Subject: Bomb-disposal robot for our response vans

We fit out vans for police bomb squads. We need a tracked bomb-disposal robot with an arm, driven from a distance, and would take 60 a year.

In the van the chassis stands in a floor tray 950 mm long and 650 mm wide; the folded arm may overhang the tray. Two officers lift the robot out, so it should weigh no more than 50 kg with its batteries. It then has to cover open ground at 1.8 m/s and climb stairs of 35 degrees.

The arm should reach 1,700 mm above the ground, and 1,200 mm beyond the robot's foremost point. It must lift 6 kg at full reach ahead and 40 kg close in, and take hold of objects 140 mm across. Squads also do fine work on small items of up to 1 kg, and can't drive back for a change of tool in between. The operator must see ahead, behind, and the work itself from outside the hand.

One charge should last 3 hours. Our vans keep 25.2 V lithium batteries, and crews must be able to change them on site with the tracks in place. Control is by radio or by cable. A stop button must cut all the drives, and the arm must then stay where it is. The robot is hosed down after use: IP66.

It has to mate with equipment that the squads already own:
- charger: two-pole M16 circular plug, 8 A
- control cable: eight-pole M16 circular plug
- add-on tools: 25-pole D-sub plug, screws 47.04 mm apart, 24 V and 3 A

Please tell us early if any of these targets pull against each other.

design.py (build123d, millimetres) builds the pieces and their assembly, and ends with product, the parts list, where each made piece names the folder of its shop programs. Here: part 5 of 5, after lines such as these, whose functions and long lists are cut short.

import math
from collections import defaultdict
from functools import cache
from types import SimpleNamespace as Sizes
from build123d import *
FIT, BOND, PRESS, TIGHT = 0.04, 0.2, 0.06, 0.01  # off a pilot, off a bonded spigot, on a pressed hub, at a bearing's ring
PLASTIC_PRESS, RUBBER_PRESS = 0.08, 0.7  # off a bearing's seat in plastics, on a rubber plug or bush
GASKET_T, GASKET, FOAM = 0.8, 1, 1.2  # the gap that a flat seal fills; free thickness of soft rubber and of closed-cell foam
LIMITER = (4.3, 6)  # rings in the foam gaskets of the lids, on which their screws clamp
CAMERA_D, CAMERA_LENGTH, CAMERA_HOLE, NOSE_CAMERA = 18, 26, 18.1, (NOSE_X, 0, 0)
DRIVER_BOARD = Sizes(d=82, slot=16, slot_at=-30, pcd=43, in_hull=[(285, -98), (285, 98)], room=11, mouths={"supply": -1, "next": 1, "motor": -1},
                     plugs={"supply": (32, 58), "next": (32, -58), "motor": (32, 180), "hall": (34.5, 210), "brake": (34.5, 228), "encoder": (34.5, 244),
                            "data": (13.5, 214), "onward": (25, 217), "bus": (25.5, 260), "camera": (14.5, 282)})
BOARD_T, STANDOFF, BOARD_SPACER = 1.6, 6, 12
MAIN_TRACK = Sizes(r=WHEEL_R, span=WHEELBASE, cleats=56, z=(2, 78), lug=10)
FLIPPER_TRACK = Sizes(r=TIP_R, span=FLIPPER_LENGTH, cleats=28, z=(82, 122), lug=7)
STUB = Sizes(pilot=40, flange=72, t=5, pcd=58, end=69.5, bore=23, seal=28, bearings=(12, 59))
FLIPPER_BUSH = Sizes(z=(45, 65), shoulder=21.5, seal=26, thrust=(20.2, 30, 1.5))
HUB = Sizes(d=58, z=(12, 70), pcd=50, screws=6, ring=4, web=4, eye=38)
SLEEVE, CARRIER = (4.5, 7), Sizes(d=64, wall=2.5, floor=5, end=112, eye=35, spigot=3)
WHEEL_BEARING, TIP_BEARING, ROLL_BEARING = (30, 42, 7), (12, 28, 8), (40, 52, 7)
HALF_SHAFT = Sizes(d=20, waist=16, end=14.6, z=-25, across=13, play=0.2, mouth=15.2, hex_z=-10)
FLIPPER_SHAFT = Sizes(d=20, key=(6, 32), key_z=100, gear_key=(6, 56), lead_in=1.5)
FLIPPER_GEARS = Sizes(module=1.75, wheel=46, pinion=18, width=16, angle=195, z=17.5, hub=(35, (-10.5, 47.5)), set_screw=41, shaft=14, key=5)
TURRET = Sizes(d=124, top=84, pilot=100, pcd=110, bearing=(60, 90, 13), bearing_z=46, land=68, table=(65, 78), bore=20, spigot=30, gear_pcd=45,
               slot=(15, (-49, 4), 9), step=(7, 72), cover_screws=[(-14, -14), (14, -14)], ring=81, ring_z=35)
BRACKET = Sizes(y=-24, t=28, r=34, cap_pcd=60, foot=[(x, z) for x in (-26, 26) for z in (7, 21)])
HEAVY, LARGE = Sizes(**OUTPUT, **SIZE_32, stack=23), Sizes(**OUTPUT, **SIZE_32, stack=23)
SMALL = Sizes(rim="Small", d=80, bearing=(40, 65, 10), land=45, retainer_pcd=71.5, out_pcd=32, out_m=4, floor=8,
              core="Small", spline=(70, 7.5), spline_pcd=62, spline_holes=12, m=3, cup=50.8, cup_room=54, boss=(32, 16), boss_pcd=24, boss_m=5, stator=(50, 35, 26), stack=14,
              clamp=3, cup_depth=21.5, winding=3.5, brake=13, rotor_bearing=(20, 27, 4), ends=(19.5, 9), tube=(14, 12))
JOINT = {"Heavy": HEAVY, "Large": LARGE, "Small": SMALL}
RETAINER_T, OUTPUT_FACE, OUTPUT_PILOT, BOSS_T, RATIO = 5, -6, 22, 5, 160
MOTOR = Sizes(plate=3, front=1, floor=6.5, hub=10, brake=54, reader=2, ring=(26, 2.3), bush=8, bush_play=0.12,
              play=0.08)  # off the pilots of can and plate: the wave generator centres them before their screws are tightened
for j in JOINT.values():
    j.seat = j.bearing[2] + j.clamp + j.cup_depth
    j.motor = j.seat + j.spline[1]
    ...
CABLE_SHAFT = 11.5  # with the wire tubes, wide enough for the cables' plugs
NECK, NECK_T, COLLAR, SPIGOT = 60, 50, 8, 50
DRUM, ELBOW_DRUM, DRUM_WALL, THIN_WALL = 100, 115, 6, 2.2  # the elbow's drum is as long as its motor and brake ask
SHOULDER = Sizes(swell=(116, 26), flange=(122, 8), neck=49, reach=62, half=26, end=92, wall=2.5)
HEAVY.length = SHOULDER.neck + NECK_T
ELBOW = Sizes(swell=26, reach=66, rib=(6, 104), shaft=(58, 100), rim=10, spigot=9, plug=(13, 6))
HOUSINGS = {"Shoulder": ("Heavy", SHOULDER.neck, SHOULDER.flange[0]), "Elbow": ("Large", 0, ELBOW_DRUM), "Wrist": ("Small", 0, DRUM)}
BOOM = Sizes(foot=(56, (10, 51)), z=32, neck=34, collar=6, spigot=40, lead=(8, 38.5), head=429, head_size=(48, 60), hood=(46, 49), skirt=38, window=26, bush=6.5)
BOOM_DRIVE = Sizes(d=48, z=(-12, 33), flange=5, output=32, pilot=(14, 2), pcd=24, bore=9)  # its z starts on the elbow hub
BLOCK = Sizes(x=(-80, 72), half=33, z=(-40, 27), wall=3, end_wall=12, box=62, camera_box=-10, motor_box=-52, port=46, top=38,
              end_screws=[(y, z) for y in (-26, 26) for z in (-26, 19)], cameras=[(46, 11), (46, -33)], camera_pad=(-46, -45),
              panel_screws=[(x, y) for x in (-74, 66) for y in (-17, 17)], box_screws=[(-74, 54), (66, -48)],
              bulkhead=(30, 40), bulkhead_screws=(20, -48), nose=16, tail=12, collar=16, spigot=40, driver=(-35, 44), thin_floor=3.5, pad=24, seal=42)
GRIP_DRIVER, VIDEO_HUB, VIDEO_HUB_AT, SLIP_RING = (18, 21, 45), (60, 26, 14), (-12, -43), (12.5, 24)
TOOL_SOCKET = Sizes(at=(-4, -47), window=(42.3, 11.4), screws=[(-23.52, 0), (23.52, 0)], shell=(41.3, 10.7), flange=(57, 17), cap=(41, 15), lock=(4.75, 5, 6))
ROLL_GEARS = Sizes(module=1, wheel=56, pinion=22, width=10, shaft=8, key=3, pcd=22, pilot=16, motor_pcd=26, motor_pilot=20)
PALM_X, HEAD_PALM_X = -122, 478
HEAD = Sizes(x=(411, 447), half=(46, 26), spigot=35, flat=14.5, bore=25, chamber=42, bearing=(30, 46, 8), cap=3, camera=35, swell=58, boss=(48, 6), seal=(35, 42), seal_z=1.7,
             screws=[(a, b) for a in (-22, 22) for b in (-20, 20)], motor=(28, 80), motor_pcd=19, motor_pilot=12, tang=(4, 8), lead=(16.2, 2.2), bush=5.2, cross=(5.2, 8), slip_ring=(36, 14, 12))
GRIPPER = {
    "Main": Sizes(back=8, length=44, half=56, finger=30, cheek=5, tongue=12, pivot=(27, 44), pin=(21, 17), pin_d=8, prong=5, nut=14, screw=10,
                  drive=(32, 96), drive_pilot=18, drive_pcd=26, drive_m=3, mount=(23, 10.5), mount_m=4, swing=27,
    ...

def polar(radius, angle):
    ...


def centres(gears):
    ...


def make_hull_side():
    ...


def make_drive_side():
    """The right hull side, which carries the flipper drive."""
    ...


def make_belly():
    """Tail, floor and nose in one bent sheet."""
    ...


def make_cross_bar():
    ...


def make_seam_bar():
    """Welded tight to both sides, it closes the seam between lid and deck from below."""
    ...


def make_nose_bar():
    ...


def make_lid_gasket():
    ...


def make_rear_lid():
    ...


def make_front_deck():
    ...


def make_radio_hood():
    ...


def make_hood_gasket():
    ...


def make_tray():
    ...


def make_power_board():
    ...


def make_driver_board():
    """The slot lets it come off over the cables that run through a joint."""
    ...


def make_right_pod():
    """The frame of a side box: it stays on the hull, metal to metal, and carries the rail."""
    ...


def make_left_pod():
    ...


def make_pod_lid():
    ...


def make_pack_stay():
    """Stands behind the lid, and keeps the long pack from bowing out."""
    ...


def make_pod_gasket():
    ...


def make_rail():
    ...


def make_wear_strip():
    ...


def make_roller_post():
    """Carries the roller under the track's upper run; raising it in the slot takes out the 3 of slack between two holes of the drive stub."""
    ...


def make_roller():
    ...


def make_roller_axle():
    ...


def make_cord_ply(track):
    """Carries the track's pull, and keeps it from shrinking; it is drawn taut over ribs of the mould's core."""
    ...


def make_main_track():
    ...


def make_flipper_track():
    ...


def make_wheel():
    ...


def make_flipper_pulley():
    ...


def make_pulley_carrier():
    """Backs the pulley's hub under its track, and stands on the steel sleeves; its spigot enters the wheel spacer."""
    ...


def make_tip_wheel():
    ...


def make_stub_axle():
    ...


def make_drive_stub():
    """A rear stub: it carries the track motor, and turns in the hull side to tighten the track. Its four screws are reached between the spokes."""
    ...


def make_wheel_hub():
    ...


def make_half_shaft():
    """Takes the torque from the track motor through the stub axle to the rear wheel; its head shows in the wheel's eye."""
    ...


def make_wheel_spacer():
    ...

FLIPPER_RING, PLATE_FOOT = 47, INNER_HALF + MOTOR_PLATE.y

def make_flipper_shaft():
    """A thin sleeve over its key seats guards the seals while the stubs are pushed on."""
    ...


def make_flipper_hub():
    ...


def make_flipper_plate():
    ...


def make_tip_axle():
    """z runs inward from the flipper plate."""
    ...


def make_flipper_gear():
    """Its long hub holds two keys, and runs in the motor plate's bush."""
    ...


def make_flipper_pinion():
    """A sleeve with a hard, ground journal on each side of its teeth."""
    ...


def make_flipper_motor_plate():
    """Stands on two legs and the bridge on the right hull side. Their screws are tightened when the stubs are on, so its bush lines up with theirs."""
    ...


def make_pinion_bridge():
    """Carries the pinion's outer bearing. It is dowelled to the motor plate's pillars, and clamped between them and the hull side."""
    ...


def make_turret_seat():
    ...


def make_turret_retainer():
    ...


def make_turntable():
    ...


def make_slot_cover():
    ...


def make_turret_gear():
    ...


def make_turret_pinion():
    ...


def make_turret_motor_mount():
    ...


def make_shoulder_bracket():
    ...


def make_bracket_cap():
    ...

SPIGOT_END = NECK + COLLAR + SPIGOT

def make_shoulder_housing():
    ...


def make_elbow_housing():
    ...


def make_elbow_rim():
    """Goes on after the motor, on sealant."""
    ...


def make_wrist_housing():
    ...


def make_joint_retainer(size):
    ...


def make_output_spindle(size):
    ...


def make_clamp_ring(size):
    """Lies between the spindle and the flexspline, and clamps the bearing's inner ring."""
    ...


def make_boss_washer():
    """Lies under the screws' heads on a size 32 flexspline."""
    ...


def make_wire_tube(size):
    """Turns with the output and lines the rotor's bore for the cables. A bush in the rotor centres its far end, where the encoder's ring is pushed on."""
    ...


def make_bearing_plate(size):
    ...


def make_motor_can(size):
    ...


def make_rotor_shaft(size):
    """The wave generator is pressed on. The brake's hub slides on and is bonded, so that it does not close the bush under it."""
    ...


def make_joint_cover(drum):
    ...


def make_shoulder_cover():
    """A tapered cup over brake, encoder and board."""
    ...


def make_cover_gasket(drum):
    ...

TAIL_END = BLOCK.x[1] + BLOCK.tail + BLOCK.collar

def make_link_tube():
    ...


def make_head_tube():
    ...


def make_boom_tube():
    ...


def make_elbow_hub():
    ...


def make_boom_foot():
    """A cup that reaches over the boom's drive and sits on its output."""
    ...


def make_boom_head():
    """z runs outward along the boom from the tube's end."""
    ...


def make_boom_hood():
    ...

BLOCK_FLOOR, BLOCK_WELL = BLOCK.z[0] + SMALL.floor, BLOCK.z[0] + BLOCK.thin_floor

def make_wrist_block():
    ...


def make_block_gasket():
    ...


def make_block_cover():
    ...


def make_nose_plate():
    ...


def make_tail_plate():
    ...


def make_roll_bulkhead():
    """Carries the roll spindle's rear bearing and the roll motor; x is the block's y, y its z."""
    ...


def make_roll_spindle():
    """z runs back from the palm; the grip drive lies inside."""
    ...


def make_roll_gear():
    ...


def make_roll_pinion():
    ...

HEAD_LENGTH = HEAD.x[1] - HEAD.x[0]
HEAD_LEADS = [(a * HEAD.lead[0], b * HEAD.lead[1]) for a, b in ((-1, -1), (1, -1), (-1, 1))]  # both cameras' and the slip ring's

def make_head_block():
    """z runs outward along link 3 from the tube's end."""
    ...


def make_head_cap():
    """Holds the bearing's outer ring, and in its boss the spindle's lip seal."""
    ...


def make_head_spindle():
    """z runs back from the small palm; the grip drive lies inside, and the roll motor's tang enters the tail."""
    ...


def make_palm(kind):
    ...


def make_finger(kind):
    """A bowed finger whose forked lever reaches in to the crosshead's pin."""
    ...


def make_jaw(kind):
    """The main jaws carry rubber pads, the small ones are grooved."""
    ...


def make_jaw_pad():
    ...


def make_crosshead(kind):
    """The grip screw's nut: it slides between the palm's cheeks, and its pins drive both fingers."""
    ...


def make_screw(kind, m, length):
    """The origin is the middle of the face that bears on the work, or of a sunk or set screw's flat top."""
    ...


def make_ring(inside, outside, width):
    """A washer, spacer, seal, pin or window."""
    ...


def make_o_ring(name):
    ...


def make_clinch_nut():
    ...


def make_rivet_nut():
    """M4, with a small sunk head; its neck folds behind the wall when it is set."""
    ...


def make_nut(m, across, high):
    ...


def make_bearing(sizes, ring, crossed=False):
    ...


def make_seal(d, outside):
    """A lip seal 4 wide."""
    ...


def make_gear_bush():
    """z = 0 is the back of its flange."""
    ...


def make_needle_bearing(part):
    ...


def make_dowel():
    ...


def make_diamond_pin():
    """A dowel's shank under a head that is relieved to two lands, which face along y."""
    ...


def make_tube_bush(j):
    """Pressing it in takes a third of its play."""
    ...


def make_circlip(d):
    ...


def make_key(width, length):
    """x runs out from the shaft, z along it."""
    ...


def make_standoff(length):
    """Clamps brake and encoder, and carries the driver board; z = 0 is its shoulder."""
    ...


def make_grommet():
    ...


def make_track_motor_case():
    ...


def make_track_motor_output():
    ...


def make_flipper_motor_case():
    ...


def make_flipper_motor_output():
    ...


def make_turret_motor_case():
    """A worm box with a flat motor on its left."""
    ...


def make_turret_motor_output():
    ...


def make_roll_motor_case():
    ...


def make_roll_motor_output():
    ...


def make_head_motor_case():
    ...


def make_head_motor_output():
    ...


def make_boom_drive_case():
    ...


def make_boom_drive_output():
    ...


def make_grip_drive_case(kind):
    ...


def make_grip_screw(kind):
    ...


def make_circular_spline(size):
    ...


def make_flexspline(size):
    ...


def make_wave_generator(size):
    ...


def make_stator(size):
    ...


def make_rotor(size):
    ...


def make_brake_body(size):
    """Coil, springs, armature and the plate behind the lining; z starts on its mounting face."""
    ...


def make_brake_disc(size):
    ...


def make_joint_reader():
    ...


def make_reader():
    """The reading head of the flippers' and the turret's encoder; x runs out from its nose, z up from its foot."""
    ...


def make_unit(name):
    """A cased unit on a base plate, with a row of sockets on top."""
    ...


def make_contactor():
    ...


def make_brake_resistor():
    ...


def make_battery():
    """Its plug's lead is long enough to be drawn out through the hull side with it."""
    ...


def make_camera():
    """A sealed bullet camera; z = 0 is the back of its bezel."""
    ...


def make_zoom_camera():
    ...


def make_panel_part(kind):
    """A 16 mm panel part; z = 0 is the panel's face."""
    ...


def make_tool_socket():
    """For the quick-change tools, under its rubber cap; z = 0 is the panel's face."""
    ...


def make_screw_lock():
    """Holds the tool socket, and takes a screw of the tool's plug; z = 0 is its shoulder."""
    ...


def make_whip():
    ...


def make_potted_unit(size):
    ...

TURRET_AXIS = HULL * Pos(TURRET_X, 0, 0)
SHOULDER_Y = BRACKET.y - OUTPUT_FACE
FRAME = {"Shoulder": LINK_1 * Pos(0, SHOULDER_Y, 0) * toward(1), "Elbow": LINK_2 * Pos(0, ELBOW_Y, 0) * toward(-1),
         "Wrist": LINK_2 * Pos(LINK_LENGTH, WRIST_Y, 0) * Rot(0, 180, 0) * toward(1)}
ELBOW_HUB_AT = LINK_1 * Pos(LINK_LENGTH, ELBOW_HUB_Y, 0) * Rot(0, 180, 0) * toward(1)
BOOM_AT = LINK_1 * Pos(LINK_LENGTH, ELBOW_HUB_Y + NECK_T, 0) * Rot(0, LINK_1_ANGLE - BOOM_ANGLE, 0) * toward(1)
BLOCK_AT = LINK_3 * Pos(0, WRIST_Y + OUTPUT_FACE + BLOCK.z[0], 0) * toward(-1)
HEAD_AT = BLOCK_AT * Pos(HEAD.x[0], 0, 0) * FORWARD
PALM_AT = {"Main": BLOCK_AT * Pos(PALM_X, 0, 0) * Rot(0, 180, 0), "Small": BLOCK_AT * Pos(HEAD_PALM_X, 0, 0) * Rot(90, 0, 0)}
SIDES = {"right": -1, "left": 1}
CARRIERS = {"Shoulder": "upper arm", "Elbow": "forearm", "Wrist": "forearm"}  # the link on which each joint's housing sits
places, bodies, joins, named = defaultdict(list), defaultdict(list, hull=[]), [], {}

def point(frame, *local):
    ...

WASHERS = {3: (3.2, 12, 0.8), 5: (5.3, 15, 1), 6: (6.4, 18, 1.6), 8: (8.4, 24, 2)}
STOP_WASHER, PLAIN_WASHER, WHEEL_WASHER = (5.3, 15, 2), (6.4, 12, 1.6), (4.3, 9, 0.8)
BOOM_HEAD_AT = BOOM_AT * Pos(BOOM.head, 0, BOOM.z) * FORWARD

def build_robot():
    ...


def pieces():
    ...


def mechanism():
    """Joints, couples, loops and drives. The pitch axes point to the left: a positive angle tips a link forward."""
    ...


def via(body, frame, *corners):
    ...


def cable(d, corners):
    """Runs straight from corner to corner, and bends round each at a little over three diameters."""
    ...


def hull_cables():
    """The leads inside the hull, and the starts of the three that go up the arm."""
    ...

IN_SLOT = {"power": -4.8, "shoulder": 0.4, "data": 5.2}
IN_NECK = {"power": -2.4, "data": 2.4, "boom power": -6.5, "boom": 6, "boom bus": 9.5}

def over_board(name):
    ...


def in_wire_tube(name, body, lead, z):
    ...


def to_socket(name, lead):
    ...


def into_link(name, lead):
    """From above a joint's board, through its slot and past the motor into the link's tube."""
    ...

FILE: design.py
def joint_leads(name):
    """From motor, brake and encoder round the rim of the joint's board to their sockets."""
    j, rim = JOINT[HOUSINGS[name][0]], DRIVER_BOARD.d / 2 + 3.3
    stator, beside = (j.stator[0] / 2 - 2, j.iron[1] + 1.5), j.stator[0] / 2 + 6.5
    in_hole = lambda aside: 180 + math.degrees(aside / stator[0])
    starts = {"motor": (3, in_hole(0.5), *stator), "hall": (1.5, in_hole(-1.7), *stator),
              "brake": (2, 124, MOTOR.brake / 2 - 0.2, j.back + 6), "encoder": (2, 117, MOTOR.brake / 2 - 1.2, j.back + j.brake + 1)}
    runs = []
    for lead, (d, angle, r, z) in starts.items():
        top = over_board(name) - j.motor
        if lead == "motor":  # round the can, so that it meets its socket's mouth
            way = [(r, angle, z), (beside + 3.5, angle, z), (beside + 1, 205, j.back + 2), (rim, 240, j.board - 6), (rim, 240, j.board + BOARD_T + 3)]
        elif z < j.back:
            way = [(r, angle, z), (beside, angle, z), (beside, angle, j.back + 3), (rim, angle, j.board - 4), (rim - 1.5, angle, top)]
        else:
            way = [(r, angle, z), (rim, angle, z), (rim - 1.5, angle, top)]
        corners = [(*polar(r, angle), j.motor + z) for r, angle, z in way]
        runs.append((d, via(CARRIERS[name], FRAME[name], *corners) + to_socket(name, lead)))
    return runs


def arm_cables(trunks):
    """Supply and trunk hop from board to board, with a plug at each end that passes the wire tubes.

    In the wire tubes each is a loose bundle of fine PTFE wires that twists with the joint."""
    slot, up = TURRET.table[1] - TURRET.slot[2] / 2, BRACKET.y - 19
    out_of = lambda name, lead: in_wire_tube(name, CARRIERS[name], lead, over_board(name))
    shoulder, elbow, hand = {}, {}, {}
    for lead, trunk in trunks.items():
        turret = via("turret", TURRET_AXIS, *[(IN_SLOT[lead], y, z) for y, z in ((-1, TURRET.bearing_z), (-1, slot), (up, slot))])
        shoulder[lead] = trunk + turret + in_wire_tube("Shoulder", "turret", lead, up - SHOULDER_Y) + out_of("Shoulder", lead)
    ends = {"power": (BLOCK.driver[0], BLOCK.driver[1] - GRIP_DRIVER[1] / 2, -24), "data": (0, VIDEO_HUB_AT[1] + VIDEO_HUB[1] / 2, -24.5)}
    for lead, end in ends.items():
        elbow[lead] = (via("upper arm", ELBOW_HUB_AT, (SPIGOT_END + 30, IN_NECK[lead], NECK_T / 2))
                       + in_wire_tube("Elbow", "upper arm", lead, OUTPUT_FACE - NECK_T / 2) + out_of("Elbow", lead))
        hand[lead] = out_of("Wrist", lead) + in_wire_tube("Wrist", "hand", lead, OUTPUT_FACE + BLOCK.z[0] - end[2]) + via("hand", BLOCK_AT, end)
    to_boom_drive = lambda y: via("upper arm", ELBOW_HUB_AT, (SPIGOT_END + 30, y, NECK_T / 2 + 2), (16, y, NECK_T / 2 + 2), (16, y, NECK_T + BOOM_DRIVE.z[0]))
    boom = (via("upper arm", ELBOW_HUB_AT, (SPIGOT_END + 30, 0, NECK_T / 2 + 5), (0, 0, NECK_T / 2 + 5))
            + via("boom", BOOM_AT, (0, 0, BOOM.lead[1]), (BOOM.neck + BOOM.spigot + 20, 0, BOOM.lead[1])) + via("boom", BOOM_HEAD_AT, (0, 0, -BOOM.spigot - 20), (0, 0, 4)))
    leaving = lambda name, socket, lead: to_socket(name, socket)[::-1] + into_link(name, lead)
    runs = [(5, shoulder["shoulder"] + to_socket("Shoulder", "supply")), (4, shoulder["data"] + to_socket("Shoulder", "data")),
            (5, shoulder["power"] + into_link("Shoulder", "power") + elbow["power"] + to_socket("Elbow", "supply")),
            (4, leaving("Shoulder", "onward", "data") + elbow["data"] + to_socket("Elbow", "data")),
            (3, leaving("Shoulder", "next", "boom power") + to_boom_drive(7)), (3, leaving("Shoulder", "bus", "boom bus") + to_boom_drive(-7)),
            (3, leaving("Shoulder", "camera", "boom") + boom)]
    for d, lead, start, end in ((5, "power", "next", "supply"), (4, "data", "onward", "data")):
        runs += [(d, leaving("Elbow", start, lead) + leaving("Wrist", end, lead)[::-1]), (d, to_socket("Wrist", start)[::-1] + hand[lead])]
    runs += [run for name in HOUSINGS for run in joint_leads(name)]
    return [cable(*run) for run in runs]


def hand_cables():
    (x, y), top, level, roll = BLOCK.driver, BLOCK_WELL + GRIP_DRIVER[2], 23, centres(ROLL_GEARS)
    hub, low, lens = VIDEO_HUB_AT[1] + VIDEO_HUB[1] / 2, -26, BLOCK.x[0] + CAMERA_LENGTH
    rise = lambda dx, dy=0: [(x + dx, y + dy, top), (x + dx, y + dy, level)]
    past_gear = lambda k, start: [(end, 26 - k, level - 2 + k) for end in (start, 56.5)]
    from_driver = lambda k: rise(2 * k, -6) + past_gear(k, x + 12)
    from_hub = lambda k: [(k - 19, hub, low), (k - 19, 26 - k, low)] + past_gear(k, k - 19)
    down_tube = lambda k, end: [(58, 2 * k - 3, 0), (TAIL_END + BLOCK.spigot + 20, 2 * k - 3, 0), (HEAD.x[0] - HEAD.spigot - HEAD.motor[1] - 34, *end)]
    ring = BLOCK.bulkhead[1] + 3 - SLIP_RING[1]
    runs = [(2, via("hand", BLOCK_AT, (lens, b, z), (lens + 6, b, z), (lens + 6, 28, low - 3 * k - 2), (lens + 6, hub + 8, low - 3 * k - 2), (lens + 18 + 3 * k, hub, low - 3 * k - 2)))
            for k, (b, z) in enumerate(BLOCK.cameras)]
    runs += [(2, via("hand", BLOCK_AT, (x + 4, hub, low - 4), (x + 4, y - GRIP_DRIVER[1] / 2, low - 4))),  # CAN, on from the hub
             (3, via("hand", BLOCK_AT, *rise(-6), (x - 4, -roll, level), (x - 4, -roll, 14.5))),
             (2.5, via("hand", BLOCK_AT, *rise(-3, 4), (x + 4, TOOL_SOCKET.at[1], level), (TOOL_SOCKET.at[0] - TOOL_SOCKET.window[0] / 2, TOOL_SOCKET.at[1], level))),
             (3, via("hand", BLOCK_AT, *from_driver(-1), (58, 0, 0), (ring + SLIP_RING[1], 0, 0))),
             (3, via("main wrist", BLOCK_AT, (ring, 0, 0), (PALM_X + GRIPPER["Main"].drive[1], 0, 0))),
             (2.5, via("hand", BLOCK_AT, *from_driver(1), *down_tube(1, (0, 0)), (HEAD.x[0] - HEAD.spigot - HEAD.motor[1], 0, 0)))]
    for k, (a, b) in zip((0, 3), HEAD_LEADS):
        side, z = math.copysign(1, a), HEAD.cross[1]
        head = via("hand", HEAD_AT, (a, b, z), (side * (HEAD.camera - 7), 0, z), (side * HEAD.camera, 0, HEAD_LENGTH + HEAD.cap - CAMERA_LENGTH))
        runs.append((2, via("hand", BLOCK_AT, *from_hub(k), *down_tube(k, (a, b))) + head))
    (a, b), (tracks, face, _), back = HEAD_LEADS[2], HEAD.slip_ring, HEAD_PALM_X - HEAD.x[0] - GRIPPER["Small"].drive[1]
    runs += [(2.5, via("hand", BLOCK_AT, *from_driver(2), *down_tube(2, (a, b))) + via("hand", HEAD_AT, (a, b, 5), (-tracks / 2 - 0.5, 5, face))),
             (2.5, via("head wrist", HEAD_AT, (tracks / 2 - 0.5, 0, face - 1.2), (HEAD.bearing[0] / 2, 0, back - 2), (9, 0, back - 2), (2, 0, back)))]
    return [cable(*run) for run in runs]


def cables():
    in_hull, trunks = hull_cables()
    return in_hull + arm_cables(trunks) + hand_cables()


if __name__ == "__main__":
    order = build_robot()
    assembly = Compound(children=[
        places["Belly"][0] * make_belly(),  # Belly-1
        places["Hull side"][0] * make_hull_side(),  # Hull side-1
        places["Drive side"][0] * make_drive_side(),  # Drive side-1
        *[place * make_cross_bar() for place in places["Cross bar"]],  # Cross bar
        places["Seam bar"][0] * make_seam_bar(),  # Seam bar-1
        places["Nose bar"][0] * make_nose_bar(),  # Nose bar-1
        places["Tray"][0] * make_tray(),  # Tray-1
        places["Power board"][0] * make_power_board(),  # Power board-1
        *[place * make_driver_board() for place in places["Driver board"]],  # Driver board
        places["Lid gasket"][0] * make_lid_gasket(),  # Lid gasket-1
        places["Rear lid"][0] * make_rear_lid(),  # Rear lid-1
        places["Front deck"][0] * make_front_deck(),  # Front deck-1
        places["Radio hood"][0] * make_radio_hood(),  # Radio hood-1
        places["Hood gasket"][0] * make_hood_gasket(),  # Hood gasket-1
        places["Right pod"][0] * make_right_pod(),  # Right pod-1
        places["Left pod"][0] * make_left_pod(),  # Left pod-1
        *[place * make_pod_lid() for place in places["Pod lid"]],  # Pod lid
        *[place * make_pack_stay() for place in places["Pack stay"]],  # Pack stay
        *[place * make_pod_gasket() for place in places["Pod gasket"]],  # Pod gasket
        *[place * make_rail() for place in places["Rail"]],  # Rail
        *[place * make_wear_strip() for place in places["Wear strip"]],  # Wear strip
        *[place * make_roller_post() for place in places["Roller post"]],  # Roller post
        *[place * make_roller() for place in places["Roller"]],  # Roller
        *[place * make_roller_axle() for place in places["Roller axle"]],  # Roller axle
        *[place * make_stub_axle() for place in places["Stub axle"]],  # Stub axle
        *[place * make_drive_stub() for place in places["Drive stub"]],  # Drive stub
        *[place * make_wheel_hub() for place in places["Wheel hub"]],  # Wheel hub
        *[place * make_half_shaft() for place in places["Half shaft"]],  # Half shaft
        *[place * make_wheel_spacer() for place in places["Wheel spacer"]],  # Wheel spacer
        *[place * make_wheel() for place in places["Wheel"]],  # Wheel
        *[place * make_flipper_pulley() for place in places["Flipper pulley"]],  # Flipper pulley
        *[place * make_pulley_carrier() for place in places["Pulley carrier"]],  # Pulley carrier
        *[place * make_tip_wheel() for place in places["Tip wheel"]],  # Tip wheel
        *[place * make_main_track() for place in places["Main track"]],  # Main track
        *[place * make_flipper_track() for place in places["Flipper track"]],  # Flipper track
        places["Flipper motor plate"][0] * make_flipper_motor_plate(),  # Flipper motor plate-1
        places["Pinion bridge"][0] * make_pinion_bridge(),  # Pinion bridge-1
        places["Flipper pinion"][0] * make_flipper_pinion(),  # Flipper pinion-1
        places["Flipper gear"][0] * make_flipper_gear(),  # Flipper gear-1
        places["Flipper shaft"][0] * make_flipper_shaft(),  # Flipper shaft-1
        *[place * make_flipper_hub() for place in places["Flipper hub"]],  # Flipper hub
        *[place * make_flipper_plate() for place in places["Flipper plate"]],  # Flipper plate
        *[place * make_tip_axle() for place in places["Tip axle"]],  # Tip axle
        places["Turret seat"][0] * make_turret_seat(),  # Turret seat-1
        places["Turret retainer"][0] * make_turret_retainer(),  # Turret retainer-1
        places["Turntable"][0] * make_turntable(),  # Turntable-1
        places["Slot cover"][0] * make_slot_cover(),  # Slot cover-1
        places["Turret gear"][0] * make_turret_gear(),  # Turret gear-1
        places["Turret pinion"][0] * make_turret_pinion(),  # Turret pinion-1
        places["Turret motor mount"][0] * make_turret_motor_mount(),  # Turret motor mount-1
        places["Shoulder bracket"][0] * make_shoulder_bracket(),  # Shoulder bracket-1
        places["Bracket cap"][0] * make_bracket_cap(),  # Bracket cap-1
        places["Shoulder housing"][0] * make_shoulder_housing(),  # Shoulder housing-1
        places["Elbow housing"][0] * make_elbow_housing(),  # Elbow housing-1
        places["Elbow rim"][0] * make_elbow_rim(),  # Elbow rim-1
        places["Wrist housing"][0] * make_wrist_housing(),  # Wrist housing-1
        *[place * make_joint_retainer("Large") for place in places["Large retainer"]],  # Large retainer
        places["Small retainer"][0] * make_joint_retainer("Small"),  # Small retainer-1
        *[place * make_output_spindle("Heavy") for place in places["Heavy output spindle"]],  # Heavy output spindle
        places["Small output spindle"][0] * make_output_spindle("Small"),  # Small output spindle-1
        *[place * make_clamp_ring("Heavy") for place in places["Heavy clamp ring"]],  # Heavy clamp ring
        places["Small clamp ring"][0] * make_clamp_ring("Small"),  # Small clamp ring-1
        *[place * make_boss_washer() for place in places["Boss washer"]],  # Boss washer
        *[place * make_wire_tube("Heavy") for place in places["Heavy wire tube"]],  # Heavy wire tube
        places["Small wire tube"][0] * make_wire_tube("Small"),  # Small wire tube-1
        *[place * make_bearing_plate("Heavy") for place in places["Heavy bearing plate"]],  # Heavy bearing plate
        places["Small bearing plate"][0] * make_bearing_plate("Small"),  # Small bearing plate-1
        *[place * make_motor_can("Heavy") for place in places["Heavy motor can"]],  # Heavy motor can
        places["Small motor can"][0] * make_motor_can("Small"),  # Small motor can-1
        *[place * make_rotor_shaft("Heavy") for place in places["Heavy rotor shaft"]],  # Heavy rotor shaft
        places["Small rotor shaft"][0] * make_rotor_shaft("Small"),  # Small rotor shaft-1
        places["Shoulder cover"][0] * make_shoulder_cover(),  # Shoulder cover-1
        places["Joint cover"][0] * make_joint_cover(DRUM),  # Joint cover-1
        places["Elbow cover"][0] * make_joint_cover(ELBOW_DRUM),  # Elbow cover-1
        places["Shoulder gasket"][0] * make_cover_gasket(SHOULDER.flange[0]),  # Shoulder gasket-1
        places["Joint gasket"][0] * make_cover_gasket(DRUM),  # Joint gasket-1
        places["Elbow gasket"][0] * make_cover_gasket(ELBOW_DRUM),  # Elbow gasket-1
        *[place * make_link_tube() for place in places["Link tube"]],  # Link tube
        places["Elbow hub"][0] * make_elbow_hub(),  # Elbow hub-1
        places["Boom foot"][0] * make_boom_foot(),  # Boom foot-1
        places["Boom tube"][0] * make_boom_tube(),  # Boom tube-1
        places["Boom head"][0] * make_boom_head(),  # Boom head-1
        places["Boom hood"][0] * make_boom_hood(),  # Boom hood-1
        places["Wrist block"][0] * make_wrist_block(),  # Wrist block-1
        places["Block gasket"][0] * make_block_gasket(),  # Block gasket-1
        places["Block cover"][0] * make_block_cover(),  # Block cover-1
        places["Nose plate"][0] * make_nose_plate(),  # Nose plate-1
        places["Tail plate"][0] * make_tail_plate(),  # Tail plate-1
        places["Roll bulkhead"][0] * make_roll_bulkhead(),  # Roll bulkhead-1
        places["Roll spindle"][0] * make_roll_spindle(),  # Roll spindle-1
        places["Roll gear"][0] * make_roll_gear(),  # Roll gear-1
        places["Roll pinion"][0] * make_roll_pinion(),  # Roll pinion-1
        places["Head tube"][0] * make_head_tube(),  # Head tube-1
        places["Head block"][0] * make_head_block(),  # Head block-1
        places["Head cap"][0] * make_head_cap(),  # Head cap-1
        places["Head spindle"][0] * make_head_spindle(),  # Head spindle-1
        places["Main palm"][0] * make_palm("Main"),  # Main palm-1
        places["Small palm"][0] * make_palm("Small"),  # Small palm-1
        places["Main crosshead"][0] * make_crosshead("Main"),  # Main crosshead-1
        places["Small crosshead"][0] * make_crosshead("Small"),  # Small crosshead-1
        *[place * make_finger("Main") for place in places["Main finger"]],  # Main finger
        *[place * make_finger("Small") for place in places["Small finger"]],  # Small finger
        *[place * make_jaw("Main") for place in places["Main jaw"]],  # Main jaw
        *[place * make_jaw("Small") for place in places["Small jaw"]],  # Small jaw
        *[place * make_jaw_pad() for place in places["Jaw pad"]],  # Jaw pad
        *[place * make_track_motor_case() for place in places["Track motor case"]],  # Track motor case
        *[place * make_track_motor_output() for place in places["Track motor output"]],  # Track motor output
        places["Flipper motor case"][0] * make_flipper_motor_case(),  # Flipper motor case-1
        places["Flipper motor output"][0] * make_flipper_motor_output(),  # Flipper motor output-1
        places["Turret motor case"][0] * make_turret_motor_case(),  # Turret motor case-1
        places["Turret motor output"][0] * make_turret_motor_output(),  # Turret motor output-1
        places["Roll motor case"][0] * make_roll_motor_case(),  # Roll motor case-1
        places["Roll motor output"][0] * make_roll_motor_output(),  # Roll motor output-1
        places["Head motor case"][0] * make_head_motor_case(),  # Head motor case-1
        places["Head motor output"][0] * make_head_motor_output(),  # Head motor output-1
        places["Main grip drive"][0] * make_grip_drive_case("Main"),  # Main grip drive-1
        places["Main grip screw"][0] * make_grip_screw("Main"),  # Main grip screw-1
        places["Small grip drive"][0] * make_grip_drive_case("Small"),  # Small grip drive-1
        places["Small grip screw"][0] * make_grip_screw("Small"),  # Small grip screw-1
        places["Boom drive case"][0] * make_boom_drive_case(),  # Boom drive case-1
        places["Boom drive output"][0] * make_boom_drive_output(),  # Boom drive output-1
        *[place * make_circular_spline("Heavy") for place in places["Heavy circular spline"]],  # Heavy circular spline
        *[place * make_flexspline("Heavy") for place in places["Heavy flexspline"]],  # Heavy flexspline
        *[place * make_wave_generator("Heavy") for place in places["Heavy wave generator"]],  # Heavy wave generator
        places["Small circular spline"][0] * make_circular_spline("Small"),  # Small circular spline-1
        places["Small flexspline"][0] * make_flexspline("Small"),  # Small flexspline-1
        places["Small wave generator"][0] * make_wave_generator("Small"),  # Small wave generator-1
        *[place * make_stator("Heavy") for place in places["Heavy stator"]],  # Heavy stator
        *[place * make_rotor("Heavy") for place in places["Heavy rotor"]],  # Heavy rotor
        places["Small stator"][0] * make_stator("Small"),  # Small stator-1
        places["Small rotor"][0] * make_rotor("Small"),  # Small rotor-1
        *[place * make_brake_body("Heavy") for place in places["Heavy brake body"]],  # Heavy brake body
        places["Small brake body"][0] * make_brake_body("Small"),  # Small brake body-1
        *[place * make_brake_disc("Heavy") for place in places["Heavy brake disc"]],  # Heavy brake disc
        places["Small brake disc"][0] * make_brake_disc("Small"),  # Small brake disc-1
        *[place * make_joint_reader() for place in places["Heavy joint encoder reader"]],  # Heavy joint encoder reader
        *[place * make_ring(HEAVY.tube[0] - 2 * TIGHT, *MOTOR.ring) for place in places["Heavy joint encoder ring"]],  # Heavy joint encoder ring
        places["Joint encoder reader"][0] * make_joint_reader(),  # Joint encoder reader-1
        places["Joint encoder ring"][0] * make_ring(SMALL.tube[0] - 2 * TIGHT, *MOTOR.ring),  # Joint encoder ring-1
        places["Flipper encoder reader"][0] * make_reader(),  # Flipper encoder reader-1

        places["Flipper encoder ring"][0] * make_ring(FLIPPER_GEARS.hub[0] + FIT, FLIPPER_RING, 6),  # Flipper encoder ring-1
        places["Turret encoder reader"][0] * make_reader(),  # Turret encoder reader-1
        places["Turret encoder ring"][0] * make_ring(TURRET.land + FIT, TURRET.ring, 6),  # Turret encoder ring-1
        *[place * make_bearing(WHEEL_BEARING, "inner") for place in places["Wheel bearing inner ring"]],  # Wheel bearing inner ring
        *[place * make_bearing(WHEEL_BEARING, "outer") for place in places["Wheel bearing outer ring"]],  # Wheel bearing outer ring
        places["Roll bearing inner ring"][0] * make_bearing(ROLL_BEARING, "inner"),  # Roll bearing inner ring-1
        places["Roll bearing outer ring"][0] * make_bearing(ROLL_BEARING, "outer"),  # Roll bearing outer ring-1
        *[place * make_bearing(TIP_BEARING, "inner") for place in places["Tip bearing inner ring"]],  # Tip bearing inner ring
        *[place * make_bearing(TIP_BEARING, "outer") for place in places["Tip bearing outer ring"]],  # Tip bearing outer ring
        *[place * make_bearing(HEAVY.rotor_bearing, "inner") for place in places["Heavy rotor bearing inner ring"]],  # Heavy rotor bearing inner ring
        *[place * make_bearing(SMALL.rotor_bearing, "inner") for place in places["Rotor bearing inner ring"]],  # Rotor bearing inner ring
        *[place * make_bearing(HEAVY.rotor_bearing, "outer") for place in places["Heavy rotor bearing outer ring"]],  # Heavy rotor bearing outer ring
        *[place * make_bearing(SMALL.rotor_bearing, "outer") for place in places["Rotor bearing outer ring"]],  # Rotor bearing outer ring
        places["Turret bearing inner ring"][0] * make_bearing(TURRET.bearing, "inner", True),  # Turret bearing inner ring-1
        places["Turret bearing outer ring"][0] * make_bearing(TURRET.bearing, "outer", True),  # Turret bearing outer ring-1
        *[place * make_bearing(LARGE.bearing, "inner", True) for place in places["Large output bearing inner ring"]],  # Large output bearing inner ring
        *[place * make_bearing(LARGE.bearing, "outer", True) for place in places["Large output bearing outer ring"]],  # Large output bearing outer ring
        places["Small output bearing inner ring"][0] * make_bearing(SMALL.bearing, "inner", True),  # Small output bearing inner ring-1
        places["Small output bearing outer ring"][0] * make_bearing(SMALL.bearing, "outer", True),  # Small output bearing outer ring-1
        places["Head bearing inner ring"][0] * make_bearing(HEAD.bearing, "inner", True),  # Head bearing inner ring-1
        places["Head bearing outer ring"][0] * make_bearing(HEAD.bearing, "outer", True),  # Head bearing outer ring-1
        *[place * make_needle_bearing("cup") for place in places["Needle bearing cup"]],  # Needle bearing cup
        *[place * make_needle_bearing("needles") for place in places["Needle bearing needles"]],  # Needle bearing needles
        places["Short bush"][0] * make_gear_bush(),  # Short bush-1
        *[place * make_ring(FLIPPER_SHAFT.d + 0.06, STUB.bore, FLIPPER_BUSH.z[1] - FLIPPER_BUSH.z[0]) for place in places["Long bush"]],  # Long bush
        *[place * make_ring(*FLIPPER_BUSH.thrust) for place in places["Thrust washer"]],  # Thrust washer
        *[place * make_tube_bush(HEAVY) for place in places["Heavy tube bush"]],  # Heavy tube bush
        places["Tube bush"][0] * make_tube_bush(SMALL),  # Tube bush-1
        *[place * make_seal(HALF_SHAFT.d, STUB.seal) for place in places["Axle seal"]],  # Axle seal
        *[place * make_seal(FLIPPER_SHAFT.d, FLIPPER_BUSH.seal) for place in places["Flipper seal"]],  # Flipper seal
        places["Turret seal"][0] * make_seal(TURRET.land, TURRET.land + 10),  # Turret seal-1
        *[place * make_seal(LARGE.land, LARGE.land + 10) for place in places["Large seal"]],  # Large seal
        places["Small seal"][0] * make_seal(SMALL.land, SMALL.land + 10),  # Small seal-1
        places["Roll seal"][0] * make_seal(BLOCK.seal, ROLL_BEARING[1]),  # Roll seal-1
        places["Head seal"][0] * make_seal(*HEAD.seal),  # Head seal-1
        *[place * make_o_ring("stub") for place in places["Stub O-ring"]],  # Stub O-ring
        places["Turret O-ring"][0] * make_o_ring("turret"),  # Turret O-ring-1
        *[place * make_o_ring("block") for place in places["Block O-ring"]],  # Block O-ring
        *[place * make_o_ring("output") for place in places["Output O-ring"]],  # Output O-ring
        *[place * make_o_ring("eccentric") for place in places["Eccentric O-ring"]],  # Eccentric O-ring
        places["Lead bush"][0] * make_ring(2.5, HEAD.bush + RUBBER_PRESS, 3),  # Lead bush-1
        places["Boom bush"][0] * make_ring(3, BOOM.bush + RUBBER_PRESS, 4),  # Boom bush-1
        places["Cable liner"][0] * make_ring(CABLE_SHAFT - 0.9, CABLE_SHAFT - 0.1, 12),  # Cable liner-1
        *[place * make_clinch_nut() for place in places["Clinch nut"]],  # Clinch nut
        *[place * make_circlip(30) for place in places["Circlip 30"]],  # Circlip 30
        *[place * make_circlip(12) for place in places["Circlip 12"]],  # Circlip 12
        *[place * make_key(*FLIPPER_SHAFT.key) for place in places["Key 6x32"]],  # Key 6x32
        *[place * make_key(*FLIPPER_SHAFT.gear_key) for place in places["Key 6x56"]],  # Key 6x56
        *[place * make_dowel() for place in places["Dowel 5x16"]],  # Dowel 5x16
        *[place * make_diamond_pin() for place in places["Diamond pin 5x19"]],  # Diamond pin 5x19
        *[place * make_ring(0, 8, 30) for place in places["Pin 8x30"]],  # Pin 8x30
        *[place * make_ring(0, 8, 40) for place in places["Pin 8x40"]],  # Pin 8x40
        *[place * make_ring(0, 6, 32) for place in places["Pin 6x32"]],  # Pin 6x32
        *[place * make_ring(0, 6, 40) for place in places["Pin 6x40"]],  # Pin 6x40
        places["Washer M3"][0] * make_ring(*WASHERS[3]),  # Washer M3-1
        places["Washer M5"][0] * make_ring(*WASHERS[5]),  # Washer M5-1
        places["Washer M6"][0] * make_ring(*WASHERS[6]),  # Washer M6-1
        *[place * make_ring(*WASHERS[8]) for place in places["Washer M8"]],  # Washer M8
        places["Stop washer"][0] * make_ring(*STOP_WASHER),  # Stop washer-1
        *[place * make_ring(3.2, 6, BOARD_SPACER) for place in places["Board spacer"]],  # Board spacer
        *[place * make_ring(*PLAIN_WASHER) for place in places["Plain washer M6"]],  # Plain washer M6
        *[place * make_ring(*WHEEL_WASHER) for place in places["Plain washer M4"]],  # Plain washer M4
        *[place * make_ring(*SLEEVE, HUB.web) for place in places["Wheel sleeve"]],  # Wheel sleeve
        *[place * make_ring(*LIMITER, GASKET_T) for place in places["Limiter ring"]],  # Limiter ring
        *[place * make_standoff(25) for place in places["Heavy standoff"]],  # Heavy standoff
        *[place * make_standoff(20) for place in places["Standoff"]],  # Standoff
        places["Grommet"][0] * make_grommet(),  # Grommet-1
        *[place * make_cord_ply(MAIN_TRACK) for place in places["Main cord ply"]],  # Main cord ply
        *[place * make_cord_ply(FLIPPER_TRACK) for place in places["Flipper cord ply"]],  # Flipper cord ply
        *[place * make_ring(10, 18, GASKET) for place in places["Whip seal"]],  # Whip seal
        *[place * make_nut(10, 16, 5) for place in places["Thin nut M10"]],  # Thin nut M10
        *[place * make_nut(4, 7, 3.2) for place in places["Nut M4"]],  # Nut M4
        *[place * make_rivet_nut() for place in places["Rivet nut"]],  # Rivet nut
        *[place * make_ring(16, 20, GASKET) for place in places["Panel seal"]],  # Panel seal
        *[place * make_nut(16, 19, 4) for place in places["Panel nut"]],  # Panel nut
        *[place * make_ring(0, 18 + RUBBER_PRESS, HUB.web + 0.5) for place in places["Axle plug"]],  # Axle plug
        *[place * make_battery() for place in places["Battery"]],  # Battery
        places["Track driver"][0] * make_unit("Track driver"),  # Track driver-1
        places["Computer"][0] * make_unit("Computer"),  # Computer-1
        places["Video encoder"][0] * make_unit("Video encoder"),  # Video encoder-1
        places["Radio"][0] * make_unit("Radio"),  # Radio-1
        *[place * make_contactor() for place in places["Contactor"]],  # Contactor
        places["Brake resistor"][0] * make_brake_resistor(),  # Brake resistor-1
        places["Grip driver"][0] * make_potted_unit(GRIP_DRIVER),  # Grip driver-1
        places["Video hub"][0] * make_potted_unit(VIDEO_HUB),  # Video hub-1
        places["Slip ring"][0] * make_ring(0, *SLIP_RING),  # Slip ring-1
        places["Head slip ring brushes"][0] * make_ring(HEAD.slip_ring[0] + 0.1, HEAD.chamber - 0.1, HEAD.slip_ring[2]),  # Head slip ring brushes-1
        places["Head slip ring tracks"][0] * make_ring(HEAD.bearing[0] + 0.1, HEAD.slip_ring[0], HEAD.slip_ring[2]),  # Head slip ring tracks-1
        *[place * make_camera() for place in places["Camera"]],  # Camera
        places["Zoom camera"][0] * make_zoom_camera(),  # Zoom camera-1
        places["Window"][0] * make_ring(0, BOOM.window, 3),  # Window-1
        places["Tool socket"][0] * make_tool_socket(),  # Tool socket-1
        *[place * make_ring(0, HEAD.cross[0] + RUBBER_PRESS, 4) for place in places["Sealing plug"]],  # Sealing plug
        places["Elbow plug"][0] * make_ring(0, *ELBOW.plug),  # Elbow plug-1
        *[place * make_whip() for place in places["Whip"]],  # Whip
        places["Stop button"][0] * make_panel_part("stop"),  # Stop button-1
        places["Main switch"][0] * make_panel_part("switch"),  # Main switch-1
        places["Vent"][0] * make_panel_part("vent"),  # Vent-1
        places["Charge socket"][0] * make_panel_part("socket"),  # Charge socket-1
        places["Tether socket"][0] * make_panel_part("socket"),  # Tether socket-1
        *[place * make_screw("Button", 8, 16) for place in places["Bright screw M8x16"]],  # Bright screw M8x16
        *[place * make_screw("Button", 3, 6) for place in places["Button screw M3x6"]],  # Button screw M3x6
        *[place * make_screw("Button", 3, 8) for place in places["Button screw M3x8"]],  # Button screw M3x8
        *[place * make_screw("Button", 3, 12) for place in places["Button screw M3x12"]],  # Button screw M3x12
        *[place * make_screw("Button", 3, 20) for place in places["Button screw M3x20"]],  # Button screw M3x20
        *[place * make_screw("Button", 4, 8) for place in places["Button screw M4x8"]],  # Button screw M4x8
        *[place * make_screw("Button", 4, 10) for place in places["Button screw M4x10"]],  # Button screw M4x10
        *[place * make_screw("Button", 4, 12) for place in places["Button screw M4x12"]],  # Button screw M4x12
        *[place * make_screw("Button", 4, 16) for place in places["Button screw M4x16"]],  # Button screw M4x16
        *[place * make_screw("Button", 4, 20) for place in places["Button screw M4x20"]],  # Button screw M4x20
        *[place * make_screw("Button", 5, 10) for place in places["Button screw M5x10"]],  # Button screw M5x10
        places["Button screw M6x12"][0] * make_screw("Button", 6, 12),  # Button screw M6x12-1
        *[place * make_screw("Button", 6, 20) for place in places["Button screw M6x20"]],  # Button screw M6x20
        *[place * make_screw("Cap", 2, 8) for place in places["Cap screw M2x8"]],  # Cap screw M2x8
        *[place * make_screw("Cap", 2.5, 10) for place in places["Cap screw M2.5x10"]],  # Cap screw M2.5x10
        *[place * make_screw_lock() for place in places["Screw lock"]],  # Screw lock
        *[place * make_screw("Cap", 3, 8) for place in places["Cap screw M3x8"]],  # Cap screw M3x8
        *[place * make_screw("Cap", 3, 10) for place in places["Cap screw M3x10"]],  # Cap screw M3x10
        *[place * make_screw("Cap", 3, 12) for place in places["Cap screw M3x12"]],  # Cap screw M3x12
        *[place * make_screw("Cap", 3, 16) for place in places["Cap screw M3x16"]],  # Cap screw M3x16
        *[place * make_screw("Cap", 3, 20) for place in places["Cap screw M3x20"]],  # Cap screw M3x20
        *[place * make_screw("Cap", 4, 10) for place in places["Cap screw M4x10"]],  # Cap screw M4x10
        *[place * make_screw("Cap", 4, 12) for place in places["Cap screw M4x12"]],  # Cap screw M4x12
        *[place * make_screw("Cap", 4, 16) for place in places["Cap screw M4x16"]],  # Cap screw M4x16
        *[place * make_screw("Cap", 4, 20) for place in places["Cap screw M4x20"]],  # Cap screw M4x20
        *[place * make_screw("Cap", 4, 25) for place in places["Cap screw M4x25"]],  # Cap screw M4x25
        *[place * make_screw("Cap", 4, 50) for place in places["Cap screw M4x50"]],  # Cap screw M4x50
        *[place * make_screw("Cap", 5, 12) for place in places["Cap screw M5x12"]],  # Cap screw M5x12
        *[place * make_screw("Cap", 5, 16) for place in places["Cap screw M5x16"]],  # Cap screw M5x16
        *[place * make_screw("Cap", 5, 25) for place in places["Cap screw M5x25"]],  # Cap screw M5x25
        *[place * make_screw("Cap", 5, 30) for place in places["Cap screw M5x30"]],  # Cap screw M5x30
        *[place * make_screw("Cap", 5, 50) for place in places["Cap screw M5x50"]],  # Cap screw M5x50
        *[place * make_screw("Cap", 6, 14) for place in places["Cap screw M6x14"]],  # Cap screw M6x14
        *[place * make_screw("Cap", 6, 16) for place in places["Cap screw M6x16"]],  # Cap screw M6x16
        *[place * make_screw("Cap", 6, 20) for place in places["Cap screw M6x20"]],  # Cap screw M6x20
        *[place * make_screw("Cap", 6, 35) for place in places["Cap screw M6x35"]],  # Cap screw M6x35
        *[place * make_screw("Cap", 8, 16) for place in places["Cap screw M8x16"]],  # Cap screw M8x16
        *[place * make_screw("Cap", 8, 20) for place in places["Cap screw M8x20"]],  # Cap screw M8x20
        *[place * make_screw("Sunk", 3, 6) for place in places["Flush screw M3x6"]],  # Flush screw M3x6
        *[place * make_screw("Set", 4, 5) for place in places["Set screw M4x5"]],  # Set screw M4x5
        places["Set screw M6x8"][0] * make_screw("Set", 6, 8),  # Set screw M6x8-1
        *[place * make_screw("Sunk", 3, 10) for place in places["Sunk screw M3x10"]],  # Sunk screw M3x10
        *[place * make_screw("Sunk", 3, 16) for place in places["Sunk screw M3x16"]],  # Sunk screw M3x16
        *[place * make_screw("Sunk", 4, 12) for place in places["Sunk screw M4x12"]],  # Sunk screw M4x12
        *[place * make_screw("Sunk", 4, 16) for place in places["Sunk screw M4x16"]],  # Sunk screw M4x16
        *[place * make_screw("Sunk", 5, 20) for place in places["Sunk screw M5x20"]],  # Sunk screw M5x20
        *[place * make_screw("Sunk", 5, 25) for place in places["Sunk screw M5x25"]],  # Sunk screw M5x25
        *[place * make_screw("Tapping", 2.9, 13) for place in places["Tapping screw 2.9x13"]],  # Tapping screw 2.9x13
    ])

    product = {
        "name": "REOD500 tracked EOD robot",
        "yearly": 60,
        "pieces": pieces(),
        "bodies": bodies,
        "joins": joins,
        **mechanism(),
        "rolls": {"along": [1, 0, 0], "wheels": [[f"{name} track", named[f"{name} rear wheel"]] for name in SIDES]},
        # The wrist block's hook lifts 40 kg within 450 of the elbow. The main gripper lifts 20 kg there, hanging straight down from the wrist; and 6 kg at full reach ahead, with the flippers flat on the ground.
        # The controller shortens the reach to the sides, keeps the arm folded on slopes above 10 degrees, and keeps arm and boom clear of hull, whips and ground.
        "tools": [{"on": named["main finger 1"], "at": point(PALM_AT["Main"], GRIPPER["Main"].jaw[1], 0, 0), "payload_kg": 6},
                  {"on": named["small finger 1"], "at": point(PALM_AT["Small"], GRIPPER["Small"].jaw[2] - 15, 0, 0), "payload_kg": 1}],
        "carries": [{"on": [named["main finger 1"], named["main finger 2"]], "newtons": 200}, {"on": [named["Wrist block"]], "newtons": 400}],
        "cables": cables(),
        "order": order,
        "show": [{"move": {"roll": 400, "shoulder": 52, "elbow": 72, "wrist": -180, "main grip": 13, "boom": 20}, "seconds": 2},
                 {"move": {"main grip": 4, "main roll": 90}, "seconds": 0.8},
                 {"move": {"shoulder": 10, "elbow": 70, "turret": 40, "main roll": 180, "boom": 45}, "seconds": 1.2},
                 {"move": {"elbow": 40, "wrist": 0, "turret": 0, "head roll": 90, "small grip": 2.5}, "seconds": 1.2},
                 {"move": {"roll": 0, "shoulder": 0, "elbow": 0, "flippers": -70, "small grip": 0, "boom": 0}, "seconds": 1.2}],
        "spec": {"grams": 50000, "volts": 25.2, "ip": 66, "run_hours": 3},
    }
